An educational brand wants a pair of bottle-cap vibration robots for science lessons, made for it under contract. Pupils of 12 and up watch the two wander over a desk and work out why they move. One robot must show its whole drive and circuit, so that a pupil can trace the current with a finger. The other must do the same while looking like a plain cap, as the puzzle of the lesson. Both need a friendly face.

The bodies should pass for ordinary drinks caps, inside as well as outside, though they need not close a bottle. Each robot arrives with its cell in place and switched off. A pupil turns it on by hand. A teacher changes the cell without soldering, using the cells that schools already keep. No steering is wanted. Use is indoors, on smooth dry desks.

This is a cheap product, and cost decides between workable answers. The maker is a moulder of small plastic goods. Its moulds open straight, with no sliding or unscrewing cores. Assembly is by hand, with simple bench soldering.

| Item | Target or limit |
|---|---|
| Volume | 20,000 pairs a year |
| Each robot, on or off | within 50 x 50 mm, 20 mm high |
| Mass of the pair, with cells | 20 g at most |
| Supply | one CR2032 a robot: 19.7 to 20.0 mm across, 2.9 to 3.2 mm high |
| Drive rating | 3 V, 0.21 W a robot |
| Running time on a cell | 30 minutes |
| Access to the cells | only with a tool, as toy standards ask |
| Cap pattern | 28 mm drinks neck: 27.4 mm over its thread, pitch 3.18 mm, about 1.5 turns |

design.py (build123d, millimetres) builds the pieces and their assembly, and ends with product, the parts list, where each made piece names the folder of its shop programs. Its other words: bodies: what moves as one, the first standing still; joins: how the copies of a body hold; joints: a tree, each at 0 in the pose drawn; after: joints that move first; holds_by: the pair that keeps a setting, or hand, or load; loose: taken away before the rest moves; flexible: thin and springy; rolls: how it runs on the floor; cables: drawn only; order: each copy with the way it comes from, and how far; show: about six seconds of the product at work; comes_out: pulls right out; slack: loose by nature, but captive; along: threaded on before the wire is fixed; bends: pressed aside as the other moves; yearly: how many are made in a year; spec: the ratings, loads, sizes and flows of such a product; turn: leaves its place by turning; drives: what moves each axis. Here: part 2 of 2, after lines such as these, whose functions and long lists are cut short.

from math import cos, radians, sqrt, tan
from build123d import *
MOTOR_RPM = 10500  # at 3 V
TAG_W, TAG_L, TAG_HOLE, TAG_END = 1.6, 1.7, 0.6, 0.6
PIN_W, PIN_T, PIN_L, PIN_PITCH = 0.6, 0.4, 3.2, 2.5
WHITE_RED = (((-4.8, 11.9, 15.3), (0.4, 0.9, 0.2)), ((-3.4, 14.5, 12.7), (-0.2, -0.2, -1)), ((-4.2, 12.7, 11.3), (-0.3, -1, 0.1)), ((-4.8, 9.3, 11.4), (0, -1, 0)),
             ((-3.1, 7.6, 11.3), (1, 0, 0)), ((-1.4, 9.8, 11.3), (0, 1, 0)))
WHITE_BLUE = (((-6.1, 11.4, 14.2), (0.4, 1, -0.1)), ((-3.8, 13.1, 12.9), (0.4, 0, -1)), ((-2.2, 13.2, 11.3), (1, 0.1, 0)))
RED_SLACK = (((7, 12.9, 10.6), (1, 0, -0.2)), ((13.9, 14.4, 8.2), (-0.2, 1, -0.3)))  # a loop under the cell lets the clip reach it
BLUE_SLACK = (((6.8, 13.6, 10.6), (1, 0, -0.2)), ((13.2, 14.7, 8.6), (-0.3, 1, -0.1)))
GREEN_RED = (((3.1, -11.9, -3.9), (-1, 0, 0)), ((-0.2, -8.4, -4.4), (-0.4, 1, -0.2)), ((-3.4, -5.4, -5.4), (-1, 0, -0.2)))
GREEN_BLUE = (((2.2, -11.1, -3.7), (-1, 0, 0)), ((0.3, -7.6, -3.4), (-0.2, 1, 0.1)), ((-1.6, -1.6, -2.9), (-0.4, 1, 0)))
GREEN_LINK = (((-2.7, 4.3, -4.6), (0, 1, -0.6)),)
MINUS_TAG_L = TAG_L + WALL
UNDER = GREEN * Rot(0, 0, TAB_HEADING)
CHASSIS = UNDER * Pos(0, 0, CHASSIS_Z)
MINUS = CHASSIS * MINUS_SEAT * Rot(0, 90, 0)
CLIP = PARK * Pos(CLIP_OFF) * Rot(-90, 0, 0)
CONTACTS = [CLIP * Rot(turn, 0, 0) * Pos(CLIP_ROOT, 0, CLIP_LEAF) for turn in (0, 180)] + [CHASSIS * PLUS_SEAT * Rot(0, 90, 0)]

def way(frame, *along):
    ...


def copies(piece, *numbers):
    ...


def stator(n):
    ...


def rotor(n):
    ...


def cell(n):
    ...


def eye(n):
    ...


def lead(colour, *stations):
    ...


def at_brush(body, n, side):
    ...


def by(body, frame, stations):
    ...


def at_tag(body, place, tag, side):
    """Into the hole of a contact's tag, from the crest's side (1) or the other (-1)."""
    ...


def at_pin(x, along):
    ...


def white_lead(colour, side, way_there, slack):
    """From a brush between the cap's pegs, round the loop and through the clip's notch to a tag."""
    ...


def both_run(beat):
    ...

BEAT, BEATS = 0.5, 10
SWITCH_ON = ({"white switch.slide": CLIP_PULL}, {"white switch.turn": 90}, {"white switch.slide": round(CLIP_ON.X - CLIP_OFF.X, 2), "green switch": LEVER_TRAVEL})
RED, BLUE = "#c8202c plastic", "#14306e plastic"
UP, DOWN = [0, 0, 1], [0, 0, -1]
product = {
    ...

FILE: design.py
    # One rail in each robot: a CR2032 cell, 3 V, 70 mA (100 mA at most), straight to the motor; there is no driver, brake, encoder or sensor. Both are built switched off.
    # White: cell can, Contact-2, red lead, motor, blue lead, Contact-1, cell lid. The clip is the leads' plug and the switch.
    # Green: cell can, Contact-3, red lead, motor, blue lead, slide switch (0.5 A), blue link, Minus contact-1, cell lid.
    # There is no fuse: the cell's own 10 ohms or more hold a short to 0.3 A. The white robot's cell lies open, so the pair is not for small children.
    # Each lead's bare end is soldered to its tag or pin; the solder is not drawn
    "cables": [
        white_lead(RED, 1, WHITE_RED, RED_SLACK),
        white_lead(BLUE, -1, WHITE_BLUE, BLUE_SLACK),
        lead(RED, at_brush("green robot", 2, 1), *by("green robot", CHASSIS, GREEN_RED), at_tag("green robot", CONTACTS[2], TAG_L, 1)),
        lead(BLUE, at_brush("green robot", 2, -1), *by("green robot", CHASSIS, GREEN_BLUE), at_pin(0, -1)),
        lead(BLUE, at_pin(PIN_PITCH, 1), *by("green robot", CHASSIS, GREEN_LINK), at_tag("green robot", MINUS, MINUS_TAG_L, -1)),
    ],
    "rolls": {"along": [0, -1, 0], "wheels": []},  # nothing rolls: the caps hop and slide on their rims, in curves and circles
    # The motors' own figures at a steady 3 V, without gearing; the torques are estimates
    "drives": [{"joint": f"{colour} motor", "by": [f"Motor can-{n}", f"Motor shaft-{n}"], "rated": 0.00002, "peak": 0.00008, "speed": MOTOR_RPM * 6}
               for n, colour in ((1, "white"), (2, "green"))],
    "order": [
        {"group": "clip", "steps": [{"put": ["Cell clip-1"]}, *[{"put": [leaf], "from": way(CLIP, 1, 0, 0), "travel": 12} for leaf in copies("Contact", 1, 2)]]},
        {"group": "chassis", "steps": [
            {"put": ["Chassis-1"]},
            {"put": ["Minus contact-1"], "from": UP, "travel": 10},
            {"put": ["Contact-3"], "from": DOWN, "travel": 12},
            {"put": ["Switch body-1", "Switch lever-1"], "from": DOWN, "travel": 8},
            {"put": ["Foam dot-3"], "from": DOWN, "travel": 8},
            {"put": stator(2) + rotor(2), "from": DOWN, "travel": 8},
            # Leads and link are soldered now, on the bench: tags and pins stand free, and there is no cell yet
            {"put": ["Pull tape-1"], "from": way(UNDER, 1, 0, 0), "travel": 5}]},
        {"group": "green", "steps": [
            {"put": ["Green cap-1"]},
            {"put": cell(2), "from": DOWN, "travel": 15},
            {"put": ["@chassis"], "from": DOWN, "travel": 15},
            {"put": copies("Screw", 1, 2), "from": DOWN, "travel": 15},
            {"put": copies("Eye pad", 1, 2), "from": UP, "travel": 10},
            *[{"put": [*eye(n), f"Pupil-{n}"], "from": UP, "travel": 10} for n in (3, 4)]]},
        {"put": ["White cap-1"]},
        {"put": ["Foam dot-1"], "from": UP, "travel": 10},
        # The motor's leads are soldered to the clip's tags on the bench; then both go on, and the leads are pressed between the pegs
        {"put": stator(1) + rotor(1), "from": UP, "travel": 10},
        {"put": ["@clip"], "from": way(CLIP, 1, 0, 0), "travel": 10},
        {"put": ["Foam dot-2"], "from": UP, "travel": 10},
        {"put": cell(1), "from": UP, "travel": 10},
        *[{"put": [*eye(n), f"Pupil-{n}"], "from": UP, "travel": 10} for n in (1, 2)],
        {"put": ["@green"], "from": UP, "travel": 25},
    ],
    "show": [*[{"move": move, "seconds": BEAT} for move in SWITCH_ON], *[{"move": both_run(beat), "seconds": BEAT, "steady": True} for beat in range(1, BEATS + 1)]],
    # Each weight is 0.57 g at 0.7 off its shaft: 0.48 N at a steady 3 V. The cell sags to 2.3 V and gives 8000 rpm and 0.28 N, three to four times a robot's weight.
    "spec": {"grams": 14, "volts": 3, "watts": 0.21},  # mass: an estimate, 7 g a robot; watts: one motor at a steady 3 V
}
